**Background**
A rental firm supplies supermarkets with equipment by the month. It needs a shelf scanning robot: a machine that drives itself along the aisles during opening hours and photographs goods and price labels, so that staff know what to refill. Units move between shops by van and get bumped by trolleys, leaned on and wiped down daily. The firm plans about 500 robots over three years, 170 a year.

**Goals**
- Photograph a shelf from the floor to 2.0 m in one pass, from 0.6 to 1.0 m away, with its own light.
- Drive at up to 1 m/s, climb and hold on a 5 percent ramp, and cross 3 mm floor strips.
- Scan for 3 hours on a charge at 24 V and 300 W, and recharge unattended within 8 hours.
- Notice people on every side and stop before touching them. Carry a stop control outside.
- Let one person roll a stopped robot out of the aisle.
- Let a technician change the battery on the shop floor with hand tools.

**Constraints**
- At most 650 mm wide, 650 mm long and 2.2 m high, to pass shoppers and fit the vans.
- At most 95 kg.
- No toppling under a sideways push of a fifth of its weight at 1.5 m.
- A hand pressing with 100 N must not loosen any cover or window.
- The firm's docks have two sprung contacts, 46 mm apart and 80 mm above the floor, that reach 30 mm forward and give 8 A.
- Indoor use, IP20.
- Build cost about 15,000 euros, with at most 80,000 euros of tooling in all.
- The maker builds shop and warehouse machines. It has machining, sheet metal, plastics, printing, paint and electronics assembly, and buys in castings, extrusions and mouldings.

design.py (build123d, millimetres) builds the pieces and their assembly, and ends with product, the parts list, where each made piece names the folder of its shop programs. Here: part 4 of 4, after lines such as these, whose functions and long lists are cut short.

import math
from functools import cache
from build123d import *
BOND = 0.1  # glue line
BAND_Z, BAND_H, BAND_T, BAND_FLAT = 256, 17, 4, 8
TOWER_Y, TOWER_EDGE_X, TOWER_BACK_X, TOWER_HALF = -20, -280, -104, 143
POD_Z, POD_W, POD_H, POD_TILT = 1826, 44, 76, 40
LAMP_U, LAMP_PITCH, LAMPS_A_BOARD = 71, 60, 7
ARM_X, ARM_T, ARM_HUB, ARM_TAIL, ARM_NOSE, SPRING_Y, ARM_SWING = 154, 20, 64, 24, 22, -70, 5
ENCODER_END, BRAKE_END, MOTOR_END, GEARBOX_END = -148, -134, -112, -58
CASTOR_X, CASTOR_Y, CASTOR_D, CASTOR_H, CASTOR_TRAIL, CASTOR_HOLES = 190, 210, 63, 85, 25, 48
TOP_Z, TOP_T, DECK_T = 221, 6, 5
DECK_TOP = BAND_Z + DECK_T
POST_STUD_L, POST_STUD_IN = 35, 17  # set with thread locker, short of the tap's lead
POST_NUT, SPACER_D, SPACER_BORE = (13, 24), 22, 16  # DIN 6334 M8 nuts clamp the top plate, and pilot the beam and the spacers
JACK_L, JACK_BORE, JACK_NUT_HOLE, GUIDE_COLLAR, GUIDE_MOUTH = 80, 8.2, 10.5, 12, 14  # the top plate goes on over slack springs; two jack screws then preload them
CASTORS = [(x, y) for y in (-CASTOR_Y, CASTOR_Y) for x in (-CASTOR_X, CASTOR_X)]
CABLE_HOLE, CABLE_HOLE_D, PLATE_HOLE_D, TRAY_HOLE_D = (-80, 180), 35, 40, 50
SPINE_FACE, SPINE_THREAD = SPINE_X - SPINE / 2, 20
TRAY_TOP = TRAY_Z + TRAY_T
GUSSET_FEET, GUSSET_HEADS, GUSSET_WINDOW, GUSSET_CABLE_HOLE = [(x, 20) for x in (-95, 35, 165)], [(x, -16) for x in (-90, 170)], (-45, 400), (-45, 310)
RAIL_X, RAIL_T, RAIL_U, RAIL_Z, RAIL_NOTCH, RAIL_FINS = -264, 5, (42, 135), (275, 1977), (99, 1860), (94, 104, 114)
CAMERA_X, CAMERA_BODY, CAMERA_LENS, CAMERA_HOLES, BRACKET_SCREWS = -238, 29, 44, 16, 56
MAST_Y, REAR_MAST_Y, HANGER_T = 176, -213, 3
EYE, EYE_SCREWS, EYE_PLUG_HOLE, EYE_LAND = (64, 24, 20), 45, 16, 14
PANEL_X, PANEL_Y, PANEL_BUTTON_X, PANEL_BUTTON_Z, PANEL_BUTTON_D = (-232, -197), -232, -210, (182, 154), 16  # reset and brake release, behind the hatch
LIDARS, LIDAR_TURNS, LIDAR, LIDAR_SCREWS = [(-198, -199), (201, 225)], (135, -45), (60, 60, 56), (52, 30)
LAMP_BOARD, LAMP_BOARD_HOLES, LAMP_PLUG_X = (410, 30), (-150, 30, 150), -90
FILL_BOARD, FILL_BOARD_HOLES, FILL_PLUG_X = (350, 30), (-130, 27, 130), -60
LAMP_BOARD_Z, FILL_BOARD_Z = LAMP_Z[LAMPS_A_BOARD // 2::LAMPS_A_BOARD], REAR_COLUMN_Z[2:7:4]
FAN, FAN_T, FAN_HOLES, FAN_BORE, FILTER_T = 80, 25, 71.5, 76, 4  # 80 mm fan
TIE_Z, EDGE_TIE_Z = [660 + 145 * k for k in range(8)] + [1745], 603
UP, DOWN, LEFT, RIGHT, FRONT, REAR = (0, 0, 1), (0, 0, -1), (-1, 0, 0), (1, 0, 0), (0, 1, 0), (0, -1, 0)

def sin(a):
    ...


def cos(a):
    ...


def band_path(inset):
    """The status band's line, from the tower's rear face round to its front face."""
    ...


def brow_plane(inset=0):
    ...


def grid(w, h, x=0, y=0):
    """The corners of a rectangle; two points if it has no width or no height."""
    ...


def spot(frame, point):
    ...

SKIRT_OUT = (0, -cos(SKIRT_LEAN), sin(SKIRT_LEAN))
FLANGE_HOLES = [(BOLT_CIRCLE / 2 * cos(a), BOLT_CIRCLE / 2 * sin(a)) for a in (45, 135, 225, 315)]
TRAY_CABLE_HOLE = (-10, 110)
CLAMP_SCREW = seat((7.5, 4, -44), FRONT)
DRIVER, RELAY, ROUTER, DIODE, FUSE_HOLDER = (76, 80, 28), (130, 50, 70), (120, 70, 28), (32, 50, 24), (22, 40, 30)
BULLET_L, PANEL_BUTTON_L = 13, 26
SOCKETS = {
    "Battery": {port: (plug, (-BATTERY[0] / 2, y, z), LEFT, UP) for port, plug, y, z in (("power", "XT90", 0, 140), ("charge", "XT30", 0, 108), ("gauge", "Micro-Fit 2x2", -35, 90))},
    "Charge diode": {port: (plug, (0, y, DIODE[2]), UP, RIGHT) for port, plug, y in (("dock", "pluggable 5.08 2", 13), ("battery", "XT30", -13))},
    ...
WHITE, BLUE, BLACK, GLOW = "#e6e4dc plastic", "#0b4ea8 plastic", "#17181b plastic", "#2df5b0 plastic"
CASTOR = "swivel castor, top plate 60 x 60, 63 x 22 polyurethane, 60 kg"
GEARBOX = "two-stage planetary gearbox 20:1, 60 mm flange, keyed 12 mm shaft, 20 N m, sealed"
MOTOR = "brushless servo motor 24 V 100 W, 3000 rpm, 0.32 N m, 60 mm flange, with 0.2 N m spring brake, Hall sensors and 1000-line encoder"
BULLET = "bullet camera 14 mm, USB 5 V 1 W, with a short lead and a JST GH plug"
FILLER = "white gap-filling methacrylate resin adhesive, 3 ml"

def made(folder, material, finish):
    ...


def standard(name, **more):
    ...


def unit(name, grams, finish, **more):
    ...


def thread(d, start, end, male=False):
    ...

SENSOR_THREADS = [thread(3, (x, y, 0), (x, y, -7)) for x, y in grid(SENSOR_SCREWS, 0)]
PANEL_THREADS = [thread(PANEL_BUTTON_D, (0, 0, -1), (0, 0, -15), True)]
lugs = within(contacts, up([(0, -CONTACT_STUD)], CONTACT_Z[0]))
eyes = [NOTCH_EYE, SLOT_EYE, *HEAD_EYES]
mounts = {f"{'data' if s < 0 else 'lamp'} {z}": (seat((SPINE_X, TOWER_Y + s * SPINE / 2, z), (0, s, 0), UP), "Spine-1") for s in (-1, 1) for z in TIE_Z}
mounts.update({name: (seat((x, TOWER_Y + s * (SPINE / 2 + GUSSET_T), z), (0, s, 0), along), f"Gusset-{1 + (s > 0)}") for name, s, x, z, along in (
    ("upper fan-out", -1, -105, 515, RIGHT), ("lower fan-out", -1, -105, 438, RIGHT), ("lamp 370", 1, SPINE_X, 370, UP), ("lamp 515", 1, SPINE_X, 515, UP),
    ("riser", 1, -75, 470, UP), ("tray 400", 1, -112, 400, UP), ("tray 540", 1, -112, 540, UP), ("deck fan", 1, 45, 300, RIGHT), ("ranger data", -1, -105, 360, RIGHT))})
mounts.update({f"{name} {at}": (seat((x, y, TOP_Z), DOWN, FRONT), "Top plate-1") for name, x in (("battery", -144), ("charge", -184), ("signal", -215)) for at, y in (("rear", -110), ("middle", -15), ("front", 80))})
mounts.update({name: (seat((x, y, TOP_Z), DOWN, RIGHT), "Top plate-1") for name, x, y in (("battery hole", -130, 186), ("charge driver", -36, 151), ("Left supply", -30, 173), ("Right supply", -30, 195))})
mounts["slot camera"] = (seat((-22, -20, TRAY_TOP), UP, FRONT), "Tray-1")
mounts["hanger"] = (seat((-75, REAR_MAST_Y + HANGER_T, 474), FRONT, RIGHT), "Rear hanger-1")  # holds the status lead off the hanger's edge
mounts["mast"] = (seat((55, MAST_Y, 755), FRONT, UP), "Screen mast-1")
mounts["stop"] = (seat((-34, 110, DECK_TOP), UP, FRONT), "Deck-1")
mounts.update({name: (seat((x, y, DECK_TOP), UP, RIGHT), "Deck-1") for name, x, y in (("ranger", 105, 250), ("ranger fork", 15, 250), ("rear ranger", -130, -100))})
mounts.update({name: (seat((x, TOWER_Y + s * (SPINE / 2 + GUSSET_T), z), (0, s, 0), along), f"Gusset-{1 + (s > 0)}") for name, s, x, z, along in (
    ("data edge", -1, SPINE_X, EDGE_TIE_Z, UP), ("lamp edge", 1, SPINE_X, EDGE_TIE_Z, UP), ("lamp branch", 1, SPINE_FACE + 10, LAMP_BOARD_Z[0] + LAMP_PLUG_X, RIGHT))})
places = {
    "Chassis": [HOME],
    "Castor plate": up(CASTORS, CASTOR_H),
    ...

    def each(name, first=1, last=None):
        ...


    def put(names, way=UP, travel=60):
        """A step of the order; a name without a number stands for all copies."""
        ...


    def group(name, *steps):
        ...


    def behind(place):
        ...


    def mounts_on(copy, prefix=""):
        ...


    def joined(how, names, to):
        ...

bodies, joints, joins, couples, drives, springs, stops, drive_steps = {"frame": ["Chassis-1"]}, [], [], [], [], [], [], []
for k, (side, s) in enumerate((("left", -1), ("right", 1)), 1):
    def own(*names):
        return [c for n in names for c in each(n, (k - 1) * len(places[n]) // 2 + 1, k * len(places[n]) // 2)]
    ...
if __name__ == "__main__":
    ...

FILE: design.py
    joins += [
        *joined("press", ["Deck nut", *each("Standoff", 1, 8)], "Deck-1"), *joined("press", each("Standoff", 9, 12), "Screen mast-1"),
        *joined("press", ["Hanger nut", *each("Standoff", 13)], "Rear hanger-1"), *joined("press", "Tray nut, Hood post", "Tray-1"), *joined("press", "Stay nut", "Shell stay-1"),
        *joined("press", each("Gusset nut", 1, 4) + each("Gusset nut", 9, 10), "Gusset-1"), *joined("press", each("Gusset nut", 5, 8) + each("Gusset nut", 11), "Gusset-2"),
        *joined("snap", "Stud grommet", "Tray-1"), *joined("snap", "Deck grommet", "Deck-1"), *[[f"Gusset grommet-{k}", f"Gusset-{k}", "snap"] for k in (1, 2)],
        *joined("press", "Guide nut", "Top plate-1"), *joined("snap", "Plate grommet", "Top plate-1"), *joined("snap", "Tray grommet", "Tray-1"), *joined("snap", "Breaker", "Breaker bracket-1"), *joined("glue", "Battery pad", "Battery strap-1"),
        *[[f"Tie mount-{k}", on, "glue"] for k, (_, on) in enumerate(mounts.values(), 1)],
        *[[reflector, board, "glue"] for reflector, board in zip(each("Reflector"), sorted(each("Lamp board") * LAMPS_A_BOARD) + sorted(each("Fill board") * 3))],
        *joined("glue", "Belt", "Top plate-1"), *joined("glue", "Deck, LED strip", "Status band-1"), *joined("glue", "Speaker", "Tray-1"), *joined("glue", "Tower foot, Dock bezel", "Front skirt-1"),
        *joined("press", "Dock insert", "Dock housing-1"), *[[f"Lug stud-{k}", f"Charge contact-{k}", "press"] for k in (1, 2)],
        *joined("glue", "Hatch magnet", "Hatch-1"), *joined("magnet", "Hatch magnet", "Breaker bracket-1"),
        *joined("glue", ["Side grille", "Mouth sill", *each("Peg tab", 1, 3), *each("Screw tab", 1, 3)], "Front cover-1"),
        *joined("glue", ["Panel frame", "Button cup", "Catch tab", *each("Screw tab", 4)], "Rear cover-1"), *joined("glue", "Rear light panel", "Panel frame-1"),
        *joined("glue", "Screen frame, Right brow, Left brow, Stud tab, Lid key", "Hood-1"), *joined("glue", "Front screen", "Screen frame-1"),
        *joined("glue", "Slot bezel, Hood bar, Lid ledge", "Rear hood-1"), *[[stud, socket, "snap"] for stud, socket in zip(each("Stud tab"), each("Stud grommet"))],
        *joined("glue", "Camera pod", "Rear tower shell-1"), *joined("glue", "Side camera", "Camera pod-1"), *joined("glue", "Tower sole", "Deck-1"),
        *joined("glue", "Lens ring", "Rear head window-1"), *joined("glue", "Rear camera", "Lens ring-1")]
    shell_steps = []
    for k, (end, out, inward) in enumerate((("Front", FRONT, REAR), ("Rear", REAR, FRONT)), 1):
        joins += [*joined("glue", f"Upper edge strip-{k}, {end} head blend, Port cup-{k}", f"{end} tower shell-1"), [f"Head hood-{k}", f"{end} head blend-1", "glue"],
                  [f"Port plug-{k}", f"Port cup-{k}", "press"], [f"Lower edge strip-{k}", f"Tower edge cover-{k}", "glue"],
                  [f"Catch magnet-{k}", f"Catch tab-{k}", "glue"], [f"Catch magnet-{k}", f"Catch angle-{k}", "magnet"]]
        pod = [put("Camera pod", LEFT, 30), put("Side camera", (cos(POD_TILT), 0, -sin(POD_TILT)))] if end == "Rear" else []
        glass = [put(name, out) for name in (("Rear head window", "Lens ring", "Rear camera") if end == "Rear" else ("Head window",))]
        shell_steps += [
            group(f"{end} head", put(f"Head hood-{k}"), *glass, put(f"Window screw-{2 * k - 1}", out), put(f"Window nut-{2 * k - 1}", inward),
                  put(f"Window screw-{2 * k}", behind(places["Window nut"][2 * k - 1])), put(f"Window nut-{2 * k}", behind(places["Window screw"][2 * k - 1]), 10)),
            group(f"{end} shell", put(f"{end} tower shell"), put(f"Upper edge strip-{k}", LEFT), put(f"@{end} head", out, 80), {"put": each(f"{end} head blend"), "in_place": "poured"},
                  put(f"Port cup-{k}", inward), *pod),
            put(f"@{end} shell", out, 300), put(f"Port screw-{k}", out), put(f"Port plug-{k}", out),
            group(f"{end} edge", put(f"Tower edge cover-{k}"), put(f"Lower edge strip-{k}", inward)), put(f"@{end} edge", LEFT, 100)]

    def eye_steps(k):
        return [put(f"Navigation camera-{k}", tuple(Plane(eyes[k - 1]).z_dir), 30), put(each("Eye screw", 2 * k - 1, 2 * k), behind(eyes[k - 1]), 20)]

    order = [
        put("Chassis"), *[put(f"Castor plate-{k}, Castor fork-{k}, Castor wheel-{k}", DOWN, 100) for k in range(1, 5)], put("Castor screw", DOWN, 100), put("Castor nut"),
        put("Pivot clevis-1", LEFT, 100), put("Pivot clevis-2", RIGHT, 100), put("Post, Buffer-1, Buffer-2"), put("Clevis screw, Post screw", DOWN, 100), *drive_steps,
        put("Post stud"), put("Counterweight", UP, 100), put("Weight screw", DOWN, 100),
        *[group(f"contact {k}", put(f"Charge contact-{k}"), put(f"Lug stud-{k}", DOWN)) for k in (1, 2)],
        group("dock", put("Dock housing"), put("Dock insert", FRONT), put("@contact 1", FRONT), put("@contact 2", FRONT), put("Contact screw", FRONT), put("Contact nut", REAR)), put("@dock"),
        group("strap", put("Battery strap"), put("Battery pad", DOWN, 200)), put("@strap", UP, 250), put("Motor driver, Charge diode, Charge fuse, Battery stop", UP, 250),
        put("Dock screw, Driver screw, Strap screw, Battery stop screw", UP, 220), put("Battery", REAR, 260), put("Battery gate", REAR), put("Gate screw"),
        put("Lug washer"), put("Lug nut"), put("Suspension spring", UP, 160), put("Spring guide", UP, 120),
        group("switches", put("Breaker bracket"), put("Reset button, Brake release", REAR), put("Panel nut", FRONT), put("Breaker", REAR)),
        group("top", put("Top plate"), put(["Guide nut", "Plate grommet", *mounts_on("Top plate-1")], DOWN), put("@switches", DOWN), put("Breaker screw, Ledge screw")), put("@top", UP, 150),
        put("Post nut"), put("Guide screw", UP, 100), put("Belt, Deck spacer"),
        group("head", put("Head bracket"), *eye_steps(3), *eye_steps(4), put("Fan-3", LEFT), put("Head fan screw", RIGHT)),
        group("front rail", put("Front lamp rail"), put("Lamp board", LEFT), put(each("Lamp screw", 1, 12) + each("Reflector", 1, 28), LEFT)),
        group("rear rail", put("Rear lamp rail"), put("Fill board", LEFT), put("Depth sensor, Top stock camera", RIGHT), put(["Sensor screw", *each("Lamp screw", 13), *each("Reflector", 29)], LEFT)),
        group("stay", put("Shell stay"), put("Stay nut-1", REAR), put("Stay nut-2", FRONT)),
        group("rear gusset", put("Gusset-1"), put(each("Gusset nut", 1, 4), FRONT), put(each("Gusset nut", 9, 10), DOWN, 20), put(["Gusset grommet-1", *mounts_on("Gusset-1")], REAR)),
        group("front gusset", put("Gusset-2"), put(each("Gusset nut", 5, 8), REAR), put(each("Gusset nut", 11), DOWN, 20), put(["Gusset grommet-2", *mounts_on("Gusset-2")], FRONT)),
        group("tower", put("Spine"), put("Spine nut", DOWN, 400), put("Bracket nut", UP, 1600), put(mounts_on("Spine-1", "data"), REAR), put(mounts_on("Spine-1", "lamp"), FRONT),
              put("Tower rib, Camera bracket", LEFT), put("@stay", LEFT), put("Bracket screw", LEFT, 80), put("Shelf camera", LEFT), put("Camera screw", FRONT),
              put("@head"), put("Head screw", UP, 120), put("@front rail", LEFT), put("@rear rail", LEFT), put("Rib screw", RIGHT, 40),
              put("@rear gusset", REAR, 160), put(each("Spine screw", 1, 4), REAR), put("@front gusset", FRONT, 160), put(each("Spine screw", 5), FRONT)),
        group("deck", put("Deck"), put(["Deck nut", "Deck grommet", *each("Standoff", 1, 8)], DOWN), put("Status band"), put("LED strip"), put("Tower sole"),
              put(["Fan-1", "Fan-2", *mounts_on("Deck-1")]), put("Fan screw", DOWN), put("Fan guard"), put("Guard screw"),
              put("Laser ranger, Safety relay, Router, Power board, Control board, Catch angle"), put(["Unit screw", "Catch screw", *each("Board screw", 1, 8)], UP, 150), put("Ranger screw", DOWN),
              put("@tower", UP, 200), put("Tower beam", DOWN), put("Core screw", DOWN, 80), put("Gusset foot screw", UP, 400)),
        put("@deck"), *[put(copy, UP, 80) for copy in each("Deck screw")],
        put("Computer-1", REAR, 40), put(each("Computer screw", 1, 4), REAR, 80), put("Computer-2", FRONT, 40), put(each("Computer screw", 5), FRONT, 80),
        group("slot eye", put("Slot bracket"), *eye_steps(2)),
        group("mast", put("Screen mast"), put(each("Standoff", 9, 12), REAR), put(["Status board-1", *mounts_on("Screen mast-1")], FRONT), put(each("Board screw", 9, 12), FRONT)),
        group("hanger", put("Rear hanger"), put("Hanger nut", DOWN, 20), put(each("Standoff", 13) + mounts_on("Rear hanger-1"), FRONT), put("Status board-2, Stop button", REAR), put(each("Board screw", 13), REAR), put("Button nut", FRONT)),
        put("@hanger"), put("Hanger screw"),
        group("tray", put("Tray"), put("Tray nut, Hood post, Stud grommet, Tray grommet", DOWN), put(["Speaker", *mounts_on("Tray-1")]),
              put("@slot eye"), put(each("Mast screw", 3, 4)), put("@mast"), put(each("Mast screw", 1, 2))),
        {"put": ["@tray"], "path": [[0, 0, 30], [520, 0, 0]]}, put(["Tray screw", *each("Mast screw", 5)]),
        *shell_steps[7:], *shell_steps[:7],
        *[step for k, end in enumerate(("Lower", "Upper")) for step in (
            group(f"{end} face", put(f"{end} scan face"), put(each("Camera plate", 3 * k + 1, 3 * k + 3), LEFT), put(each("Plate screw", 6 * k + 1, 6 * k + 6), LEFT), put(each("Plate nut", 6 * k + 1, 6 * k + 6), RIGHT)),
            put(f"@{end} face", LEFT))], put("Face screw", LEFT),
        group("front cover", put("Front cover"), put(["Side grille", *each("Peg tab", 1, 2), *each("Screw tab", 1, 2)], LEFT), put("Peg tab-3, Screw tab-3", RIGHT), put("Mouth sill", REAR)),
        {"put": ["@front cover"], "path": [[0, 0, 70], [0, 480, 0]]},
        group("rear cover", put("Rear cover"), put(["Panel frame", "Button cup", "Catch tab", *each("Screw tab", 4)], FRONT), put("Catch magnet", FRONT), put("Rear light panel", REAR)),
        {"put": ["@rear cover"], "path": [[0, -200, 0]]}, put("Tab screw"),
        group("notch eye", put("Notch bezel"), put("Navigation camera-1", tuple(brow_plane().y_dir)), eye_steps(1)[1]), put("@notch eye"), put("Notch screw"),
        group("hood", put("Hood"), put("Screen frame, Right brow, Left brow", REAR), put("Front screen", FRONT), put("Stud tab-1, Stud tab-2", LEFT), put("Stud tab-3", RIGHT), put("Lid key", DOWN)),
        group("rear hood", put("Rear hood"), put("Slot bezel, Hood bar, Lid ledge", FRONT)),
        put("@rear hood", REAR, 160), put("Hood screw"), {"put": ["@hood"], "path": [[0, 0, 330], [560, 0, 0]]},
        group("skirt", put("Front skirt"), put("Dock bezel", REAR), put("Tower foot", LEFT), put("Foot face", LEFT), put("Foot screw", LEFT)), put("@skirt", FRONT, 480), put("Bezel screw", FRONT),
        put("Rear skirt", REAR, 160), put("Skirt screw", SKIRT_OUT), group("hatch", put("Hatch"), put("Hatch magnet", FRONT)), put("@hatch", REAR, 80)]

    # ---- Wiring
    # Rails
    #   MAIN   battery, 24 to 29.2 V, through the 25 A thermal breaker to the power board: 20 A with every load at its rating, 36 A for two seconds.
    #          Its AWG10 pair (28 A) runs by itself, and so does each AWG16 pair (12 A) behind a 10 A fuse.
    #   CHARGE dock contacts, 8 A, through the fused ideal diode (0.2 W) and a 10 A fuse beside the battery to its charge port: it charges with the breaker off, and the open contacts are dead.
    #   DRIVE1, DRIVE2  MAIN through a 10 A fuse to each wheel driver; 5 A each, 13 A for seconds.
    #   PC1, PC2  MAIN through 5 A each.  +12V: 1 A converter for the router.  +5V: 1 A converter on the control board.
    #   LIGHT (2.5 A fuse, 1.85 A) from one 24 V 60 W converter; CONTROL (2 A fuse, 1 A) and SAFETY (1 A fuse, 0.6 A) from the other.
    #   AUX    the battery's 1 A outlet, ahead of the breaker; it only feeds the brake release.
    # Loads and inputs
    #   wheel motors, brakes, encoders: their driver, by the "phases", "brake" and "encoder" leads. Drivers and battery gauge (charge left, current, heat): RS-485, by "Signals".
    #   stop button and both rangers' protective fields: two channels each to the safety relay, by "Deck" and "Front ranger".
    #   field choice: the relay reads both wheels' encoders ("Drive safety"), and sets the rangers' fields by three pairs of wires. At rest no field is on. Going ahead or back, only
    #     that side's is: 0.25 m up to 0.3 m/s, which is the limit in reverse, and 0.9 m up to 1 m/s. Turning, a ring 0.1 m outside the corners' sweep is. So it can always back away.
    #   docking: on the control board's DOCKING signal ("Relay status"), and only under 0.1 m/s, the front field leaves out the dock.
    #   stop: the relay drops RUN, and the drivers brake at 1.2 m/s2 (0.57 m from 1 m/s); at rest, or if they leave that ramp, it drops both safe torque off channels, and the spring brakes close.
    #     Drivers and encoders stay on and count. After the button, only the reset behind the hatch starts it again.
    #   brake release: puts AUX on both drivers' release inputs, so that a dead robot rolls; its second contact keeps the safety relay off. By "Signals".
    #   shelf cameras, depth sensors, top stock, side, rear and head cameras: USB of computer 1, by "Upper sensors" and "Lower sensors".
    #   laser rangers' data, notch and slot cameras, control board: USB, each by a cable of its own.
    #   lamp and fill boards, head fan: control board, by "Lamps".  Speaker, front status board: by "Tray".  Deck fans, rear status board: by "Deck".
    def socket(copy, port="usb", **more):
        name, k = copy.rsplit("-", 1)
        plug, at, out, row = SOCKETS[name][port]
        return end_on(copy, plug, at, out, row=spot(Rotation(places[name][int(k) - 1].orientation), row), **more)

    def end_on(copy, by, at, out, **more):
        """An end of a harness, given in the frame of the copy that it is on."""
        name, k = copy.rsplit("-", 1)
        place = places[name][int(k) - 1]
        return {"on": copy, "by": by, "at": spot(place, at), "out": spot(Rotation(place.orientation), out), **more}

    def inline(plug, at, out, mates, **more):
        """One half of a pair of plugs that hang on their wires."""
        return {"by": plug, "at": at, "out": out, "row": UP, "mates": mates, **more}

    def header(board, ref):
        return {"board": board, "ref": ref, "keyed": "by the length of its branch"}

    def tie(name, bundle):
        place = mounts[name][0]
        return {"tie": f"Tie mount-{list(mounts).index(name) + 1}", "at": spot(place, (0, 0, 5.2 + bundle / 2)), "along": tuple(Plane(place).x_dir)}

    def pair(plus, minus, a, b, size, amps, pins=(1, 2, 1, 2)):
        return [[plus, f"{a}.{pins[0]}", f"{b}.{pins[2]}", f"{size} red", amps], [minus, f"{a}.{pins[1]}", f"{b}.{pins[3]}", f"{size} black", amps]]

    def glow(end, pins):
        """To a status board."""
        cores = [[net, str(pin), str(k), colour, 0.1] for k, (pin, net, colour) in enumerate(zip(pins, ("+24V", "BLUE", "GREEN"), ("white", "brown", "green")), 1)]
        return {"kind": "3x0.14 cable", "d": 3.4, "from": end, "to": "status", "cores": cores}

    def signals(a, b, nets, colour, first=(1, 1), amps=0.1, awg=24):
        """Thin wires that run pin for pin, from a first pin at each end."""
        return [[net, f"{a}.{first[0] + k}", f"{b}.{first[1] + k}", f"AWG{awg} silicone {'black' if net == 'GND' else colour}", amps] for k, net in enumerate(nets.split())]

    def multicore(kind, d, a, b, nets, first=1):
        """A cable whose cores run pin for pin, from a first pin at its first end, in the colours of DIN 47100."""
        colours = "white brown green yellow grey pink blue red black violet".split()
        return {"kind": f"{len(nets)}x{kind}", "d": d, "from": a, "to": b, "cores": [[net, str(first + k), str(k + 1), colours[k], 0.15] for k, net in enumerate(nets)]}

    def ranger(name, first):
        """From the safety relay: supply, two safe outputs, and three pairs that choose the field."""
        return multicore("0.14 cable", 5.4, "relay", "ranger", ["SAFETY", "GND", *[f"{name}_{net}" for net in "1 2 A1 A2 B1 B2 C1 C2".split()]], first)

    def usb(a="a", b="b", d=3.4):
        return {"kind": "USB cable", "d": d, "from": a, "to": b, "amps": 0.6}

    def lead(name, after, a, b, way, cover=None, **more):
        """A harness with two ends."""
        return {"name": name, "after": after, "ends": {"a": a, "b": b}, "runs": [{"via": ["a", *way, "b"], **({"cover": cover} if cover else {})}], **more}

    def trunk(side, **more):
        return [{"via": [f"{side} {a}", b - a + 1, f"{side} {b}"], **more} for a, b in zip(TIE_Z, TIE_Z[1:])]

    POWER, CONTROL = "Power board-1", "Control board-1"
    ON_DECK, ON_TOWER, ON_TRAY = "Unit screw-1", "Computer screw-8", "Tray screw-1"
    HOLE_X, HOLE_Y = CABLE_HOLE
    PASS_X, PASS_Z = GUSSET_CABLE_HOLE
    POD_PLUG, LENS_PLUG = (-117, 0, 1790), (-205, -95, 1885)  # each passes its camera's bore, and is reached while the front shell and the scanning face are off
    FAN_PLUGS = [(20, -95, 280), (105, 42, 290)]

    def through_deck(x, y):
        return [(HOLE_X + x, HOLE_Y + y, z) for z in (TOP_Z + TOP_T, DECK_TOP + 15)]

    harnesses = []
    for k, side in enumerate(("Left", "Right"), 1):
        for on, port, free, cover, cores in (
                ("Motor stator", "phases", 90, "braid", [(net, f"AWG18 silicone {colour}", 5) for net, colour in (("U", "brown"), ("V", "black"), ("W", "grey"))]),
                ("Motor brake", "brake", 115, None, [("BRAKE+", "AWG24 silicone red", 0.3), ("BRAKE-", "AWG24 silicone blue", 0.3)])):
            harnesses.append(lead(f"{side} {port}", "Driver screw-1", socket(f"{on}-{k}", port), socket(f"Motor driver-{k}", port), [free], cover,
                                  wires=[[net, f"a.{pin}", f"b.{pin}", size, amps] for pin, (net, size, amps) in enumerate(cores, 1)]))
        harnesses.append(lead(f"{side} encoder", "Driver screw-1", socket(f"Motor encoder-{k}", "encoder"), socket(f"Motor driver-{k}", "encoder"), [150],
                              cables=[multicore("0.08 screened robot cable", 4.6, "a", "b", "+5V GND A B Z HALL_U HALL_V HALL_W".split())]))

    harnesses += [
        {"name": "Dock", "after": "Driver screw-1",
         "ends": {"diode": socket("Charge diode-1", "dock"), **{f"contact{k}": {"on": f"Lug stud-{k}", "by": "ring M4", "at": tuple(lug.position), "out": REAR, "row": UP} for k, lug in enumerate(lugs, 1)}},
         "runs": [["diode", 60, "contact1"], ["diode", 60, "contact2"]],
         "wires": [["DOCK", "contact1.1", "diode.1", "AWG16 silicone red", 8], ["GND", "contact2.1", "diode.2", "AWG16 silicone black", 8]]},
        {"name": "Main", "after": "@top",
         "ends": {"battery": socket("Battery-1", "power"), "J1": header(POWER, "J1"),
                  "line": end_on("Breaker-1", "spade 6.3", (9, -9, -28), RIGHT), "load": end_on("Breaker-1", "spade 6.3", (9, 9, -28), RIGHT)},
         "holds": {at: tie(f"battery {at}", 10.6) for at in ("rear", "middle", "front", "hole")},
         "runs": [["battery", 130, "line"], ["battery", 100, "rear"], ["load", 155, "rear"], ["rear", 96, "middle", 96, "front", 125, "hole", 240, *through_deck(5, 7), (-45, 190, 315), "J1"]],
         "wires": [["BATTERY", "battery.2", "line.1", "AWG10 silicone red", 20], ["MAIN", "load.1", "J1.2", "AWG10 silicone red", 20], ["GND", "battery.1", "J1.1", "AWG10 silicone black", 20]]},
        {"name": "Charge", "after": "@top",
         "ends": {"battery": socket("Battery-1", "charge"), "diode": socket("Charge diode-1", "battery"),
                  **{end: end_on("Charge fuse-1", "spade 6.3", (0, y, FUSE_HOLDER[2]), UP) for end, y in (("line", -14), ("load", 14))}},
         "holds": {at: tie(f"charge {at}", 5.8) for at in ("rear", "middle", "front", "driver")},
         "runs": [["battery", 100, "line"], ["battery", 150, "rear"], ["load", 195, (-135, -155, 135), "rear"], ["rear", 96, "middle", 96, "front", 205, (-165, 125, 195), (-100, 150, 190), "driver", 180, "diode"]],
         "wires": [["CELLS", "battery.2", "line.1", "AWG16 silicone red", 8], ["CHARGE", "load.1", "diode.2", "AWG16 silicone red", 8], ["GND", "battery.1", "diode.1", "AWG16 silicone black", 8]]},
        *[lead(name, "@top", socket(f"Motor driver-{k}", "power", keyed="either outlet serves"), header(POWER, ref), way, holds={"tie": tie(name, 5.8)}, wires=pair(f"DRIVE{k}", "GND", "a", "b", "AWG16 silicone", 5))
          for k, name, ref, way in ((1, "Left supply", "J4", [180, (-5, 180, 170), "tie", 255, *through_deck(1, -9), (-25, 168, 315)]), (2, "Right supply", "J5", [195, "tie", 285, *through_deck(9, -3), (-15, 178, 330)]))],
        {"name": "Drive safety", "after": "Deck screw-4",
         "ends": {"relay": socket("Safety relay-1", "drives"), **{f"driver{k}": socket(f"Motor driver-{k}", "safety", keyed="by the length of its branch") for k in (1, 2)}},
         "holds": {"under": {"at": (HOLE_X - 6, HOLE_Y + 8, 190), "along": UP}},
         "runs": [["driver1", 130, "under"], ["driver2", 190, "under"], ["under", 290, through_deck(-6, 8)[1], (-100, 200, 370), "relay"]],
         "cables": [multicore("0.14 screened twisted pair cable", 5.4, "relay", f"driver{k}", f"STO_A{k} STO_B{k} RUN{k} GND A{k} NOT_A{k} B{k} NOT_B{k}".split(), 8 * k - 7) for k in (1, 2)]},
        {"name": "Signals", "after": "@top",
         "ends": {"gauge": socket("Battery-1", "gauge"), **{f"driver{k}": socket(f"Motor driver-{k}", "bus") for k in (1, 2)},
                  **{end: end_on(copy, "solder", (0, 0, -PANEL_BUTTON_L), DOWN, row=RIGHT, pitch=3) for end, copy in (("reset", "Reset button-1"), ("release", "Brake release-1"))},
                  **{ref: header(CONTROL, ref) for ref in ("J3", "J4", "J9")}, "relay": socket("Safety relay-1", "hatch")},
         "holds": {**{at: tie(f"signal {at}", 5.7) for at in ("rear", "middle", "front")},
                   "under": {"at": (HOLE_X - 8, HOLE_Y - 4, 220), "along": UP}, "over": {"at": (HOLE_X - 8, HOLE_Y - 4, 285), "along": UP}},
         "runs": [["reset", 110, "rear"], ["release", 125, "rear"], ["over", 110, "relay"],
                  ["gauge", 235, (-150, -185, 130), (-205, -175, 170), "rear", 96, "middle", 96, "front", 180, (-150, 130, 195), "under", 66, "over"],
                  ["driver1", 175, "under"], ["driver2", 235, "under"], ["over", 100, "J3"], ["over", 105, "J4"], ["over", 100, "J9"]],
         "cables": [multicore("0.14 twisted cable", 3.4, end, ref, ["BUS_A", "BUS_B", "GND"]) for end, ref in (("driver1", "J3"), ("driver2", "J4"), ("gauge", "J9"))],
         "wires": [*signals("gauge", "release", "AUX", "red", (4, 1), 0.5), *[wire for k in (1, 2) for wire in signals("release", f"driver{k}", "RELEASE", "orange", (2, 4), 0.25)],
                   *signals("relay", "reset", "RESET1 RESET2", "blue"), *signals("relay", "release", "BRAKED1 BRAKED2", "yellow", (3, 3))]},
        {"name": "Front ranger", "after": ON_TOWER,
         "ends": {"relay": socket("Safety relay-1", "front"), "ranger": socket("Laser ranger-2", "safety"), "a": socket("Laser ranger-2"), "b": socket("Computer-2", "usb3")},
         "holds": {"tie": tie("ranger", 8.8), "fork": tie("ranger fork", 8.8)},
         "runs": [["ranger", 180, (175, 235, 355), "tie"], ["a", 170, "tie", 91, "fork", 285, (-25, 225, 320), (-25, 150, 390), "b"], ["fork", 190, (-50, 245, 365), "relay"]],
         "cables": [ranger("FRONT", 1), usb()]},
        lead("Relay supply", ON_DECK, header(POWER, "J9"), socket("Safety relay-1", "power"), [175, (-40, 165, 360)], wires=pair("SAFETY", "GND", "a", "b", "AWG22", 0.6)),
        lead("Relay status", ON_DECK, socket("Safety relay-1", "status"), header(CONTROL, "J10"), [130], cables=[multicore("0.14 cable", 3.7, "a", "b", "STOPPED READY GND DOCKING".split())]),
        lead("Control supply", ON_DECK, header(POWER, "J6"), header(CONTROL, "J1"), [70],
             wires=[[net, f"a.{pin}", f"b.{pin}", f"AWG18 silicone {colour}", amps] for pin, (net, colour, amps) in enumerate((("LIGHT", "orange", 1.85), ("GND", "black", 2.85), ("CONTROL>+24V", "red", 1)), 1)]),
        lead("Band", ON_DECK, end_on("LED strip-1", "lead", (band_path(BAND_T + BOND + 2)[-1][0] + 0.3, TOWER_Y + TOWER_HALF + 8, DECK_TOP + 5.5), RIGHT, row=UP, pitch=2), header(CONTROL, "J8"), [105],
             wires=[[net, f"a.{pin}", f"b.{pin}", f"AWG24 silicone {net.lower().replace('+24v', 'black')}", 0.35] for pin, net in enumerate(("+24V", "RED", "GREEN", "BLUE"), 1)]),
        lead("Rear ranger", ON_TOWER, socket("Laser ranger-1"), socket("Computer-1", "usb15"), [205, (-170, -120, 375), "tie", 135], holds={"tie": tie("ranger data", 3.4)}, cables=[usb()]),
        lead("Control link", ON_TOWER, header(CONTROL, "J2"), socket("Computer-2", "usb1"), [125], cables=[usb()]),
        lead("Network 1", ON_TOWER, socket("Router-1", "lan1"), socket("Computer-1", "lan"), [110], cables=[{"kind": "Cat6", "d": 3.8, "from": "a", "to": "b"}])]

    def head_eye(k):
        """An angled plug, whose cable leaves down the bracket."""
        return socket(f"Navigation camera-{k}", exit=tuple(-Plane(eyes[k - 1]).y_dir))

    # Each sensor: its end, the tie that its cable goes down to, and the free lengths at the sensor and at the computer
    upper = [(socket("Shelf camera-2"), "fan-out", [220, (-190, -85, 560)], 130), (socket("Shelf camera-3"), "data 805", [175], 135), (socket("Depth sensor-2"), "data 950", [130], 120),
             (socket("Shelf camera-4"), "data 1095", [175], 125), (socket("Shelf camera-5"), "data 1385", [175], 115), (socket("Depth sensor-3"), "data 1530", [180], 120),
             (socket("Shelf camera-6"), "data 1675", [160], 115), (socket("Top stock camera-1"), "data 1745", [120], 120), (head_eye(4), "data 1745", [275, (-160, -76, 1905), (-155, -76, 1870)], 120),
             (head_eye(3), "data 1745", [355, (-175, -10, 1915), (-148, -72, 1880)], 125),
             (inline("JST GH 4", POD_PLUG, REAR, "Side camera.b", after="@Rear shell"), "data 1745", [135, (-117, -55, 1790), (-135, -72, 1785)], 130),
             (inline("JST GH 4", LENS_PLUG, RIGHT, "Rear camera.b", after="@Rear shell"), "data 1745", [160, (-185, -80, 1850)], 135)]
    lower = [(socket("Shelf camera-1"), "fan-out", [165], 110), (socket("Depth sensor-1"), "fan-out", [120], 120)]
    for name, rows, first, holds, runs in (
            ("Upper", upper, 0, {"fan-out": tie("upper fan-out", 13), "data edge": tie("data edge", 13), **{f"data {z}": tie(f"data {z}", 12) for z in TIE_Z}}, [["fan-out", 123, "data edge", 58, "data 660"], *trunk("data")]),
            ("Lower", lower, 12, {"fan-out": tie("lower fan-out", 6)}, [])):
        harnesses.append({"name": f"{name} sensors", "after": ON_TOWER, "holds": holds,
                          "ends": {**{f"sensor{k}": row[0] for k, row in enumerate(rows)}, **{f"port{k}": socket("Computer-1", f"usb{first + k}", keyed="any port serves") for k in range(len(rows))}},
                          "runs": runs + [run for k, (_, hold, way, free) in enumerate(rows) for run in ([f"sensor{k}", *way, hold], ["fan-out", free, f"port{k}"])],
                          "cables": [usb(f"sensor{k}", f"port{k}", 3.4 if row[0]["by"] == "USB-C" else 2) for k, row in enumerate(rows)]})

    # Each lamp board: its copy, the height of its plug, the tie that its wires go to, and their free length
    lamps = [(board, z, hold, free) for board, z, (hold, free) in zip(each("Lamp board") + each("Fill board"), [z + LAMP_PLUG_X for z in LAMP_BOARD_Z] + [z + FILL_PLUG_X for z in FILL_BOARD_Z],
                                                                     (("branch", 100), (805, 155), (1240, 145), (1675, 145), (660, 215), (1240, 240)))]
    harnesses += [
        {"name": "Lamps", "after": ON_TOWER,
         "ends": {"J5": header(CONTROL, "J5"), **{f"lamp{k}": header(row[0], "J1") for k, row in enumerate(lamps, 1)}, "fan": end_on("Fan-3", "lead", (0, -FAN / 2, 12), REAR, row=RIGHT, pitch=2)},
         "holds": {f"lamp {z}": tie(f"lamp {z}", 6) for z in (370, "branch", 515, "edge", *TIE_Z)},
         "runs": [{"via": ["J5", 110, "lamp 370", 146, "lamp 515", 89, "lamp edge", 58, "lamp 660"], "cover": "braid"}, ["lamp 370", 68, "lamp branch"], *trunk("lamp"), ["fan", 205, (-140, 36, 1890), "lamp 1745"],
                  *[[f"lamp{k}", free, (RAIL_X - 4, 14, z), (RAIL_X + 18, 12, z), (SPINE_FACE - 4, 30, z), f"lamp {hold}"] for k, (_, z, hold, free) in enumerate(lamps, 1)]],
         "wires": [wire for k, net in enumerate(["LAMPS"] * 4 + ["FILL"] * 2 + ["FANS"], 1) for wire in pair("LIGHT>+24V" if k < 7 else "+24V", net, "J5", f"lamp{k}" if k < 7 else "fan", "AWG24 silicone", 0.4 if k < 7 else 0.1, (k + 7, k, 1, 2))]},
        {"name": "Deck", "after": ON_TRAY,
         "ends": {**{ref: header(POWER, ref) for ref in ("J7", "J8", "J10")}, "panel": header(CONTROL, "J7"), "relay": socket("Safety relay-1", "rear"), "ranger": socket("Laser ranger-1", "safety"),
                  **{f"fan{k}": inline("JST SM 2", at, LEFT, f"Deck fan {k}.b") for k, at in enumerate(FAN_PLUGS, 1)},
                  "pc1": socket("Computer-1", "power"), "pc2": socket("Computer-2", "power"), "router": socket("Router-1", "power"), "switch": socket("Router-1", "lan2"), "lan": socket("Computer-2", "lan"),
                  "status": header("Status board-2", "J1"), "button": end_on("Stop button-1", "solder", (0, 0, -32), DOWN, row=RIGHT, pitch=3.5)},
         "holds": {"front": {"at": (PASS_X, 36, PASS_Z), "along": FRONT}, "rear": {"at": (PASS_X, -76, PASS_Z), "along": FRONT}, "riser": tie("riser", 6), "hanger": tie("hanger", 3.4), "stop": tie("stop", 7.9), "fan": tie("deck fan", 3),
                   "ranger tie": tie("rear ranger", 5.4)},
         "runs": [["J7", 155, "front"], ["J10", 195, "front"], ["panel", 75, "front"], {"via": ["relay", 215, (-120, 180, 350), (-50, 160, 300), (-34, 140, 273), "stop", 95, "front"], "cover": "yellow sleeve"}, {"via": ["front", 113, "rear"], "cover": "braid"},
                  ["front", 95, "fan", 55, "fan2"], ["rear", 70, "fan1"], ["rear", 105, "ranger tie", 190, (-178, -140, 340), "ranger"],
                  ["rear", 105, "pc1"], ["rear", 105, "router"], ["rear", 105, "switch"], ["rear", 400, (-25, -175, 375), (-15, -165, 540), "button"], ["rear", 245, (-45, -190, 449), "hanger", 105, (-98, -220, 471), (-80, -246, 464), "status"],
                  ["front", 175, "riser"], ["J8", 310, (0, 110, 335), (-70, 70, 380), "riser"], ["riser", 145, "pc2"], ["riser", 145, "lan"]],
         "wires": [*pair("PC1", "GND", "J7", "pc1", "AWG18 silicone", 3.3), *pair("PC2", "GND", "J8", "pc2", "AWG18 silicone", 2.5), *pair("+12V", "GND", "J10", "router", "AWG22", 0.5),
                   *[wire for k in (1, 2) for wire in pair("+24V", "FANS", "panel", f"fan{k}", "AWG24 silicone", 0.1, (k + 4, k, 1, 2))]],
         "cables": [{"kind": "Cat6", "d": 3.8, "from": "switch", "to": "lan"}, ranger("REAR", 5), glow("panel", (7, 3, 4)),
                    multicore("0.14 cable", 3.7, "relay", "button", "STOP1 STOP2 STOP3 STOP4".split())]},
        {"name": "Tray", "after": ON_TRAY,
         "ends": {"J6": header(CONTROL, "J6"), "speaker": end_on("Speaker-1", "lead", (28, 0, 12), RIGHT, row=FRONT, pitch=2), "status": header("Status board-1", "J1")},
         "holds": {"low": tie("tray 400", 5.3), "high": tie("tray 540", 5.3), "mast": tie("mast", 3.4), "hole": {"at": (TRAY_CABLE_HOLE[0] + 10, TRAY_CABLE_HOLE[1], TRAY_TOP + 6), "along": UP}},
         "runs": [{"via": ["J6", 135, "low", 141, "high", 200, "hole"], "cover": "braid"}, ["hole", 50, "speaker"],
                  ["hole", 160, (20, MAST_Y, 700), (45, 187, 728), "mast", 80, (55, 212, 778), "status"]],
         "wires": pair("+5V", "SPEAKER", "J6", "speaker", "AWG24 silicone", 0.15, (4, 1, 1, 2)), "cables": [glow("J6", (5, 2, 3))]},
        *[lead(f"Deck fan {k}", "Guard screw-1", end_on(f"Fan-{k}", "lead", (FAN / 2 * out[0], FAN / 2 * out[1], 12), out, row=UP, pitch=2), inline("JST SM 2", FAN_PLUGS[k - 1], RIGHT, f"Deck.fan{k}"), [free],
               wires=pair("+24V", "FANS", "a", "b", "AWG24 silicone", 0.1)) for k, out, free in ((1, LEFT, 40), (2, REAR, 60))],
        lead("Side camera", "Side camera-1", end_on("Side camera-1", "lead", (0, 0, -BULLET_L), DOWN), inline("JST GH 4", POD_PLUG, FRONT, "Upper sensors.sensor10", after="@Rear shell"),
             [130, (-117, 5, 1845), (-118, 32, 1815)], cables=[usb(d=2)]),

        lead("Rear camera", "Rear camera-1", end_on("Rear camera-1", "lead", (0, 0, -BULLET_L), DOWN), inline("JST GH 4", LENS_PLUG, LEFT, "Upper sensors.sensor11", after="@Rear shell"), [100], cables=[usb(d=2)]),
        lead("Slot camera", ON_TRAY, socket("Navigation camera-2"), socket("Computer-2", "usb15"), [320, "tie", 295, (-22, 80, 655), (-22, 104, 625), (-40, 90, 545)], holds={"tie": tie("slot camera", 3.4)}, cables=[usb()]),
        lead("Notch camera", ON_TRAY, socket("Navigation camera-1", after="Notch screw-1"), socket("Computer-2", "usb13"), [380, (-10, MAST_Y, 725), (-18, 122, 632), (-35, 105, 525)], cables=[usb()])]

    for k, (x, y) in enumerate(CASTORS, 1):
        bodies.update({f"swivel {k}": [f"Castor fork-{k}"], f"castor {k}": [f"Castor wheel-{k}"]})
        joints += [{"name": f"swivel {k}", "type": "hinge", "on": "frame", "moves": f"swivel {k}", "at": (x, y, CASTOR_H), "axis": UP},
                   {"name": f"castor {k}", "type": "hinge", "on": f"swivel {k}", "moves": f"castor {k}", "at": (x, y - CASTOR_TRAIL, CASTOR_D / 2), "axis": LEFT}]

    product = {
        "name": "Shelf scanning robot",
        "yearly": 170,  # about 500 robots in three years
        "pieces": {
            "Chassis": made("chassis", "mild steel S235", "black paint"),
            "Castor plate": unit(CASTOR, 110, "zinc steel"),
            "Castor fork": unit(CASTOR, 120, "zinc steel"),
            "Castor wheel": unit(CASTOR, 70, "dark grey rubber"),
            "Castor screw": standard("ISO7380 M6x20"),
            "Castor nut": standard("ISO7040 M6"),
            "Pivot clevis": made("pivot_clevis", "aluminium 6061-T6", "aluminium"),
            "Clevis screw": standard("ISO7380 M6x16"),
            "Pivot screw": unit("shoulder screw 12 x 40, M10, ISO 7379, 12.9", 58, "blackened steel", threads=[thread(10, (0, 0, -3), (0, 0, -16), True)]),
            "Drive arm": made("drive_arm", "aluminium 6061-T6", "aluminium"),
            "Pivot bush": unit("flanged plain bush 12 x 14 x 9, flange 20, plastic", 0.8, "dark grey plastic", material="PA6"),
            "Bearing housing": made("bearing_housing", "aluminium 6061-T6", "aluminium"),
            "Bearing outer ring": standard("BEARING 6004"),
            "Bearing inner ring": standard("BEARING 6004"),
            "Circlip": unit("internal circlip 42 x 1.75, DIN 472", 5, "blackened steel", material="spring steel", flexible=True),
            "Axle": made("axle", "steel C45", "blackened steel"),
            "Wheel spacer": made("wheel_spacer", "stainless steel 303", "stainless steel"),
            "Wheel key": unit("parallel key 5 x 5 x 14, DIN 6885 A", 2.5, "steel", material="steel C45"),
            "Wheel hub": made("wheel_hub", "aluminium 6061-T6", "aluminium"),
            "Tyre": made("tyre", "rubber NR", "dark grey rubber"),
            "Wheel washer": standard("ISO7089 M12"),
            "Wheel nut": standard("ISO7040 M12"),
            "Gearbox case": unit(GEARBOX, 600, "steel", threads=[thread(d, (x, y, z0), (x, y, z1)) for x, y in FLANGE_HOLES for d, z0, z1 in ((5, 0, -12), (4, GEARBOX_END, GEARBOX_END + 10))]),
            "Gearbox output": unit(GEARBOX, 260, "steel"),
            "Gearbox sun": unit(GEARBOX, 40, "steel", threads=[thread(3, spot(CLAMP_SCREW, (0, 0, -4.5)), spot(CLAMP_SCREW, (0, 0, -12)))]),
            "Clamp screw": standard("ISO4762 M3x10"),
            "Gearbox screw": standard("ISO4762 M5x35"),
            "Motor stator": unit(MOTOR, 520, "black paint"),
            "Motor rotor": unit(MOTOR, 200, "steel"),
            "Motor brake": unit(MOTOR, 240, "zinc steel"),
            "Motor encoder": unit(MOTOR, 40, BLACK),
            "Motor screw": standard("ISO4762 M4x16"),
            "Buffer": unit("rubber buffer 20 x 15, one M6 stud", 11, "black rubber", material="rubber", threads=[thread(6, (0, 0, 0), (0, 0, -10), True)]),
            "Spring seat": unit("large or penny washer M6, 25 x 1.5, zinc steel", 5.4, "zinc steel"),
            "Suspension spring": made("suspension_spring", "spring steel", "blackened steel"),
            "Spring guide": made("spring_guide", "acetal (POM)", BLACK),
            "Guide nut": unit("self-clinching nut M8 for a 10.5 mm hole, steel", 3.5, "zinc steel", threads=[thread(8, (0, 0, 5.5), (0, 0, -0.9))]),
            "Guide screw": standard(f"ISO4017 M8x{JACK_L}"),
            "Post": made("post", "aluminium 6061-T6", "aluminium"),
            "Post screw": standard("ISO4762 M8x20"),
            "Post stud": standard(f"ISO4026 M8x{POST_STUD_L}"),
            "Post nut": unit("hexagon coupling nut M8 x 24, DIN 6334, steel", 18, "zinc steel", threads=[thread(8, (0, 0, 0), (0, 0, POST_NUT[1]))]),
            "Counterweight": made("counterweight", "mild steel S235", "black paint"),
            "Weight screw": standard("ISO4762 M8x20"),
            "Top plate": made("top_plate", "aluminium 5052-H32", "black paint"),
            "Plate grommet": unit("rubber grommet for a 40 mm hole, 40 x 34, 6 mm panel", 5, "black rubber", material="rubber"),
            "Belt": made("belt", "ABS", BLACK),
            "Deck spacer": made("deck_spacer", "aluminium 6061-T6", "aluminium"),
            "Tower beam": made("tower_beam", "aluminium 6061-T6", "aluminium"),
            "Core screw": standard("ISO10642 M8x50"),
            "Deck": made("deck", "aluminium 5052-H32", "aluminium"),
            "Deck screw": standard("ISO4762 M8x20"),
            "Deck grommet": unit("rubber grommet for a 35 mm hole, 35 x 30, 5 mm panel", 4, "black rubber", material="rubber"),
            "Battery": unit("LiFePO4 battery 25.6 V 45 Ah in a steel case with handle, with protection board, thermistor, charge port, RS-485 gauge and a fused 1 A outlet", 12000, "dark grey paint"),
            "Battery strap": made("battery_strap", "mild steel S235", "zinc steel"),
            "Battery pad": unit("self-adhesive foam strip 30 x 5 faced with PE slip film, 160 long", 3, "black rubber", material="foam"),
            "Strap screw": standard("ISO7380 M5x8"),
            "Battery stop": made("battery_stop", "aluminium 6061-T6", "aluminium"),
            "Battery stop screw": standard("ISO7380 M5x16"),
            "Battery gate": made("battery_gate", "mild steel S235", "zinc steel"),
            "Gate screw": standard("ISO7380 M5x10"),
            "Motor driver": unit("servo driver 20 to 50 V, 10 A, 20 A peak, with RS-485, two-channel safe torque off, quick stop input, encoder output, safe 24 V brake output and brake release input", 260, "black paint"),
            "Charge diode": unit("ideal diode module 40 V 30 A, 3 milliohm, with 10 A fuse", 70, "black paint"),
            "Charge fuse": unit("screw-down blade fuse holder with cover and 6.3 mm tabs, with a 10 A 58 V fuse", 25, BLACK, material="PA6"),
            "Driver screw": standard("ISO7380 M4x8"),
            "Dock housing": made("dock_housing", "PA12", BLACK),
            "Dock screw": standard("ISO7380 M5x12"),
            "Dock insert": standard("INSERT M4x6"),
            "Charge contact": made("charge_contact", "copper", "nickel"),
            "Contact screw": standard("ISO10642 M3x14"),
            "Contact nut": standard("ISO10511 M3"),
            "Lug stud": standard("STUD M4x12"),
            "Lug washer": unit("spring lock washer M4, DIN 127 B, 4.1 x 7.6 x 0.9", 0.2, "zinc steel", material="spring steel"),
            "Lug nut": standard("ISO4032 M4"),
            "Breaker bracket": made("breaker_bracket", "mild steel S235", "black paint"),
            "Breaker screw": standard("ISO7380 M4x10", finish="blackened steel"),
            "Breaker": unit("rocker switch thermal circuit breaker 25 A 32 V DC, snap-in", 40, BLACK, material="PA6"),
            "Reset button": unit("panel push button 16 mm, momentary, flush, 1 NO, 3 A", 16, "stainless steel", threads=PANEL_THREADS),
            "Brake release": unit("panel push button 16 mm, latching, flush, 1 NO + 1 NC, 3 A", 16, "stainless steel", threads=PANEL_THREADS),
            "Panel nut": unit("panel nut M16 x 1", 2, "nickel", threads=[thread(PANEL_BUTTON_D, (0, 0, 0), (0, 0, 3))]),
            "Gusset": made("gusset", "aluminium 5052-H32", "aluminium"),
            "Gusset grommet": unit("rubber grommet for a 35 mm hole, 35 x 30, 4 mm panel", 4, "black rubber", material="rubber"),
            "Gusset foot screw": standard("ISO7380 M6x16"),
            "Deck nut": standard("CLINCH M6"),
            "Spine": made("spine", "aluminium 6063-T6", "aluminium"),
            "Spine screw": standard("ISO4762 M8x16"),
            "Spine nut": unit("Slide-in T-nut, slot 8, M8, 22 long, steel", 12.6, "zinc steel", threads=[thread(8, (0, 0, 1.2), (0, 0, -6.4))]),
            "Computer": unit("fanless industrial computer 9 to 36 V, 45 W, with SSD, inertial sensor, 16 USB ports and LAN", 2600, "dark grey paint"),
            "Computer screw": standard("ISO7380 M5x10"),
            "Gusset nut": standard("CLINCH M5"),
            "Laser ranger": unit("safety laser scanner 24 V 3.5 W, 270 degrees, 3 m, eight field sets chosen by three input pairs, two OSSD outputs, range data to 10 m by USB", 330, BLACK,
                                 threads=[thread(4, (x, y, 0), (x, y, 8)) for x, y in grid(*LIDAR_SCREWS)]),
            "Ranger screw": standard("ISO7380 M4x12", finish="blackened steel"),
            "Safety relay": unit("configurable safety controller 24 V 4 W: three two-channel inputs, monitored reset, speed and direction monitor for two encoders, timed safe outputs and field set outputs", 380, "yellow plastic"),
            "Router": unit("WLAN router with network switch and two aerials, 12 V 6 W", 350, "grey paint"),
            "Unit screw": standard("ISO7380 M4x8"),
            "Power board": made("power_board", "FR4", "green"),
            "Control board": made("control_board", "FR4", "green"),
            "Status board": made("status_board", "FR4", "white"),
            "Standoff": standard("STANDOFF M3x12"),
            "Board screw": standard("ISO7380 M3x6"),
            "Tray": made("tray", "aluminium 5052-H32", "aluminium"),
            "Tray screw": standard("ISO7380 M5x10"),
            "Tray nut": standard("CLINCH M4"),
            "Hood post": standard("STANDOFF M4x25"),
            "Stud grommet": unit("rubber grommet for a 12 mm hole, 12 x 8, 3 mm panel", 1, "black rubber", material="rubber"),
            "Tray grommet": unit("rubber grommet for a 50 mm hole, 50 x 44, 3 mm panel", 6, "black rubber", material="rubber"),
            "Fan": unit("axial fan 80 x 80 x 25, 24 V 2.4 W, 64 m3/h", 74, BLACK, material="PBT-GF30"),
            "Fan screw": standard("TAPPING 5.5x13"),
            "Head fan screw": standard("TAPPING 5.5x9.5"),
            "Fan guard": unit("finger guard with washable dust filter mesh for an 80 mm fan", 12, BLACK, material="ABS"),
            "Guard screw": standard("TAPPING 5.5x9.5"),
            "Speaker": unit("enclosed loudspeaker 56 x 24, 32 ohm, 1 W, self-adhesive", 45, BLACK, material="ABS"),
            "Screen mast": made("screen_mast", "aluminium 5052-H32", "aluminium"),
            "Slot bracket": made("slot_bracket", "aluminium 5052-H32", "aluminium"),
            "Rear hanger": made("rear_hanger", "aluminium 5052-H32", "aluminium"),
            "Mast screw": standard("ISO7380 M4x8"),
            "Hanger nut": standard("CLINCH M4"),
            "Hanger screw": standard("ISO7380 M4x8"),
            "Stop button": unit("emergency stop button 19 mm, red 30 mm mushroom head, latching, twist to release, 4 mm stroke, 2 NC with direct opening", 40, "#c4161c plastic", threads=[thread(19, (0, 0, -1), (0, 0, -14), True)]),
            "Button nut": unit("panel nut M19 x 1", 3, "nickel", threads=[thread(19, (0, 0, 0), (0, 0, 3))]),
            "Navigation camera": unit("depth camera 64 x 24 x 20, USB 5 V 2 W", 60, BLACK, threads=[thread(3, (x, y, 0), (x, y, 5.5)) for x, y in grid(EYE_SCREWS, 0)]),
            "Eye screw": standard("ISO7380 M3x6"),
            "Head bracket": made("head_bracket", "aluminium 5052-H32", "aluminium"),
            "Head screw": standard("ISO4762 M8x16"),
            "Tower rib": made("tower_rib", "aluminium 5052-H32", "aluminium"),
            "Shell stay": made("shell_stay", "aluminium 5052-H32", "aluminium"),
            "Camera bracket": made("camera_bracket", "aluminium 5052-H32", "aluminium"),
            "Stay nut": standard("CLINCH M4"),
            "Bracket screw": standard("ISO7380 M6x12"),
            "Bracket nut": unit("Slide-in T-nut, slot 8, M6, 22 long, steel", 13.8, "zinc steel", threads=[thread(6, (0, 0, 1.2), (0, 0, -6.4))]),
            "Shelf camera": unit("machine vision camera 29 x 29 with an upright 1/1.8 inch sensor (7.4 x 5.6) and an 8 mm C-mount lens, USB 5 V 3 W", 140, BLACK, threads=[thread(3, (x, CAMERA_BODY / 2, 0), (x, CAMERA_BODY / 2 - 5.5, 0)) for x in (0, CAMERA_HOLES)]),
            "Camera screw": standard("ISO7380 M3x6"),
            "Front lamp rail": made("front_lamp_rail", "aluminium 6063-T6", "black anodised aluminium"),
            "Rear lamp rail": made("rear_lamp_rail", "aluminium 6063-T6", "black anodised aluminium"),
            "Rib screw": standard("ISO7380 M5x8"),
            "Depth sensor": unit("time-of-flight depth sensor, USB 5 V 2 W", 45, BLACK, threads=SENSOR_THREADS),
            "Top stock camera": unit("wide-angle camera, USB 5 V 2 W", 45, BLACK, threads=SENSOR_THREADS),
            "Sensor screw": standard("ISO7380 M3x10", finish="blackened steel"),
            "Lamp board": made("lamp_board", "FR4", "white"),
            "Fill board": made("fill_board", "FR4", "white"),
            "Lamp screw": standard("ISO7380 M3x8"),
            "Reflector": unit("LED reflector 19 x 11, 60 degrees, self-adhesive", 1, "chrome", material="PC"),
            "Side camera": unit(BULLET, 12, BLACK),
            "Rear camera": unit("wide-angle " + BULLET, 12, BLACK),
            "Tie mount": unit("cable tie mount 19 x 19, self-adhesive", 1, "white plastic", material="PA6"),
            "Front skirt": made("front_skirt", "ABS", BLUE),
            "Rear skirt": made("rear_skirt", "ABS", BLUE),
            "Hatch": made("hatch", "PA12", BLUE),
            "Ledge screw": unit("slotted pan head screw with shoulder M6 x 4, DIN 923", 6.5, "blackened steel", material="mild steel", threads=[thread(6, (0, 0, 0), (0, 0, -9), True)]),
            "Dock bezel": made("dock_bezel", "PA12", BLACK),
            "Bezel screw": standard("ISO7380 M4x10", finish="blackened steel"),
            "Skirt screw": standard("ISO7380 M4x10", finish="blackened steel"),
            "Hatch magnet": standard("MAGNET 8x3"),
            "Tower foot": made("tower_foot", "PA12", WHITE),
            "Foot face": made("foot_face", "PA12", BLACK),
            "Foot screw": standard("TAPPING 3.5x13", finish="blackened steel"),
            "Tower sole": made("tower_sole", "PA12", BLACK),
            "Status band": made("status_band", "acrylic", GLOW),
            "LED strip": unit("RGB LED strip 24 V 8 W, 10 mm wide, 1.6 m", 50, GLOW),
            "Front cover": made("front_cover", "ABS V0", WHITE),
            "Rear cover": made("rear_cover", "ABS V0", WHITE),
            "Mouth sill": made("mouth_sill", "PA12", WHITE),
            "Side grille": made("side_grille", "PA12", WHITE),
            "Rear light panel": made("rear_light_panel", "acrylic", GLOW),
            "Panel frame": made("panel_frame", "PA12", WHITE),
            "Button cup": made("button_cup", "PA12", "yellow plastic"),
            "Peg tab": made("peg_tab", "PA12", WHITE),
            "Screw tab": made("screw_tab", "PA12", WHITE),
            "Catch tab": made("catch_tab", "PA12", WHITE),
            "Catch angle": made("catch_angle", "mild steel S235", "zinc steel"),
            "Catch magnet": standard("MAGNET 12x3"),
            "Catch screw": standard("ISO7380 M4x8"),
            "Tab screw": standard("ISO7380 M4x10"),
            "Hood": made("hood", "ABS V0", WHITE),
            "Rear hood": made("rear_hood", "ABS V0", WHITE),
            "Stud tab": made("stud_tab", "PA12", WHITE),
            "Hood bar": made("hood_bar", "PA12", WHITE),
            "Hood screw": standard("ISO7380 M4x12"),
            "Lid ledge": made("lid_ledge", "PA12", WHITE),
            "Lid key": made("lid_key", "PA12", WHITE),
            "Front screen": made("front_screen", "acrylic", GLOW),
            "Screen frame": made("screen_frame", "PA12", WHITE),
            "Right brow": made("right_brow", "PA12", WHITE),
            "Left brow": made("left_brow", "PA12", WHITE),
            "Notch bezel": made("notch_bezel", "PA12", BLACK),
            "Notch screw": standard("ISO7380 M4x10"),
            "Slot bezel": made("slot_bezel", "PA12", BLACK),
            "Front tower shell": made("front_tower_shell", "ABS V0", WHITE),
            "Rear tower shell": made("rear_tower_shell", "ABS V0", WHITE),
            "Tower edge cover": made("tower_edge_cover", "ABS V0", WHITE),
            "Lower edge strip": made("lower_edge_strip", "ABS", BLACK),
            "Upper edge strip": made("upper_edge_strip", "ABS", BLACK),
            "Head hood": made("head_hood", "ABS V0", WHITE),
            "Front head blend": unit(FILLER + ", front bead", 3, WHITE, material="resin"),
            "Rear head blend": unit(FILLER + ", rear bead", 3, WHITE, material="resin"),
            "Head window": made("head_window", "acrylic", BLACK),
            "Rear head window": made("rear_head_window", "acrylic", BLACK),
            "Window screw": standard("ISO7380 M3x10", finish="blackened steel"),
            "Window nut": standard("ISO10511 M3"),
            "Lens ring": made("lens_ring", "PA12", BLACK),
            "Camera pod": made("camera_pod", "PA12", WHITE),
            "Port cup": made("port_cup", "PA12", WHITE),
            "Port screw": standard("ISO7380 M4x10"),
            "Port plug": unit("soft push-in plug for an 18 mm hole", 1, WHITE, material="TPE"),
            "Lower scan face": made("lower_scan_face", "ABS V0", BLACK),
            "Upper scan face": made("upper_scan_face", "ABS V0", BLACK),
            "Face screw": standard("ISO7380 M4x25", finish="blackened steel"),
            "Camera plate": made("camera_plate", "ABS V0", BLACK),
            "Plate screw": standard("ISO7380 M3x10", finish="blackened steel"),
            "Plate nut": standard("ISO10511 M3"),
        },
        "bodies": bodies, "joints": joints, "joins": joins, "stops": stops, "couples": couples, "springs": springs, "drives": drives, "harnesses": harnesses, "order": order,
        "rolls": {"along": FRONT, "wheels": [["left wheel", "Tyre-1"], ["right wheel", "Tyre-2"], *[[f"castor {k}", f"Castor wheel-{k}"] for k in range(1, 5)]]},
        "show": [{"light": True, "seconds": 0.5}, {"move": {"roll": 750}, "seconds": 2.5, "steady": True},
                 *[{"move": {"roll": at, "left arm": swing, "right arm": swing}, "seconds": 0.3, "steady": True} for at, swing in ((825, ARM_SWING), (900, 0))],
                 {"move": {"roll": 820, **{f"swivel {k}": 180 for k in range(1, 5)}}, "seconds": 0.8}, {"move": {"roll": 0}, "seconds": 2.5, "steady": True}],
        "spec": {"grams": 75000, "size": [None, 580, 2000], "volts": 24, "watts": 300, "run_hours": 3, "ip": 20},
    }
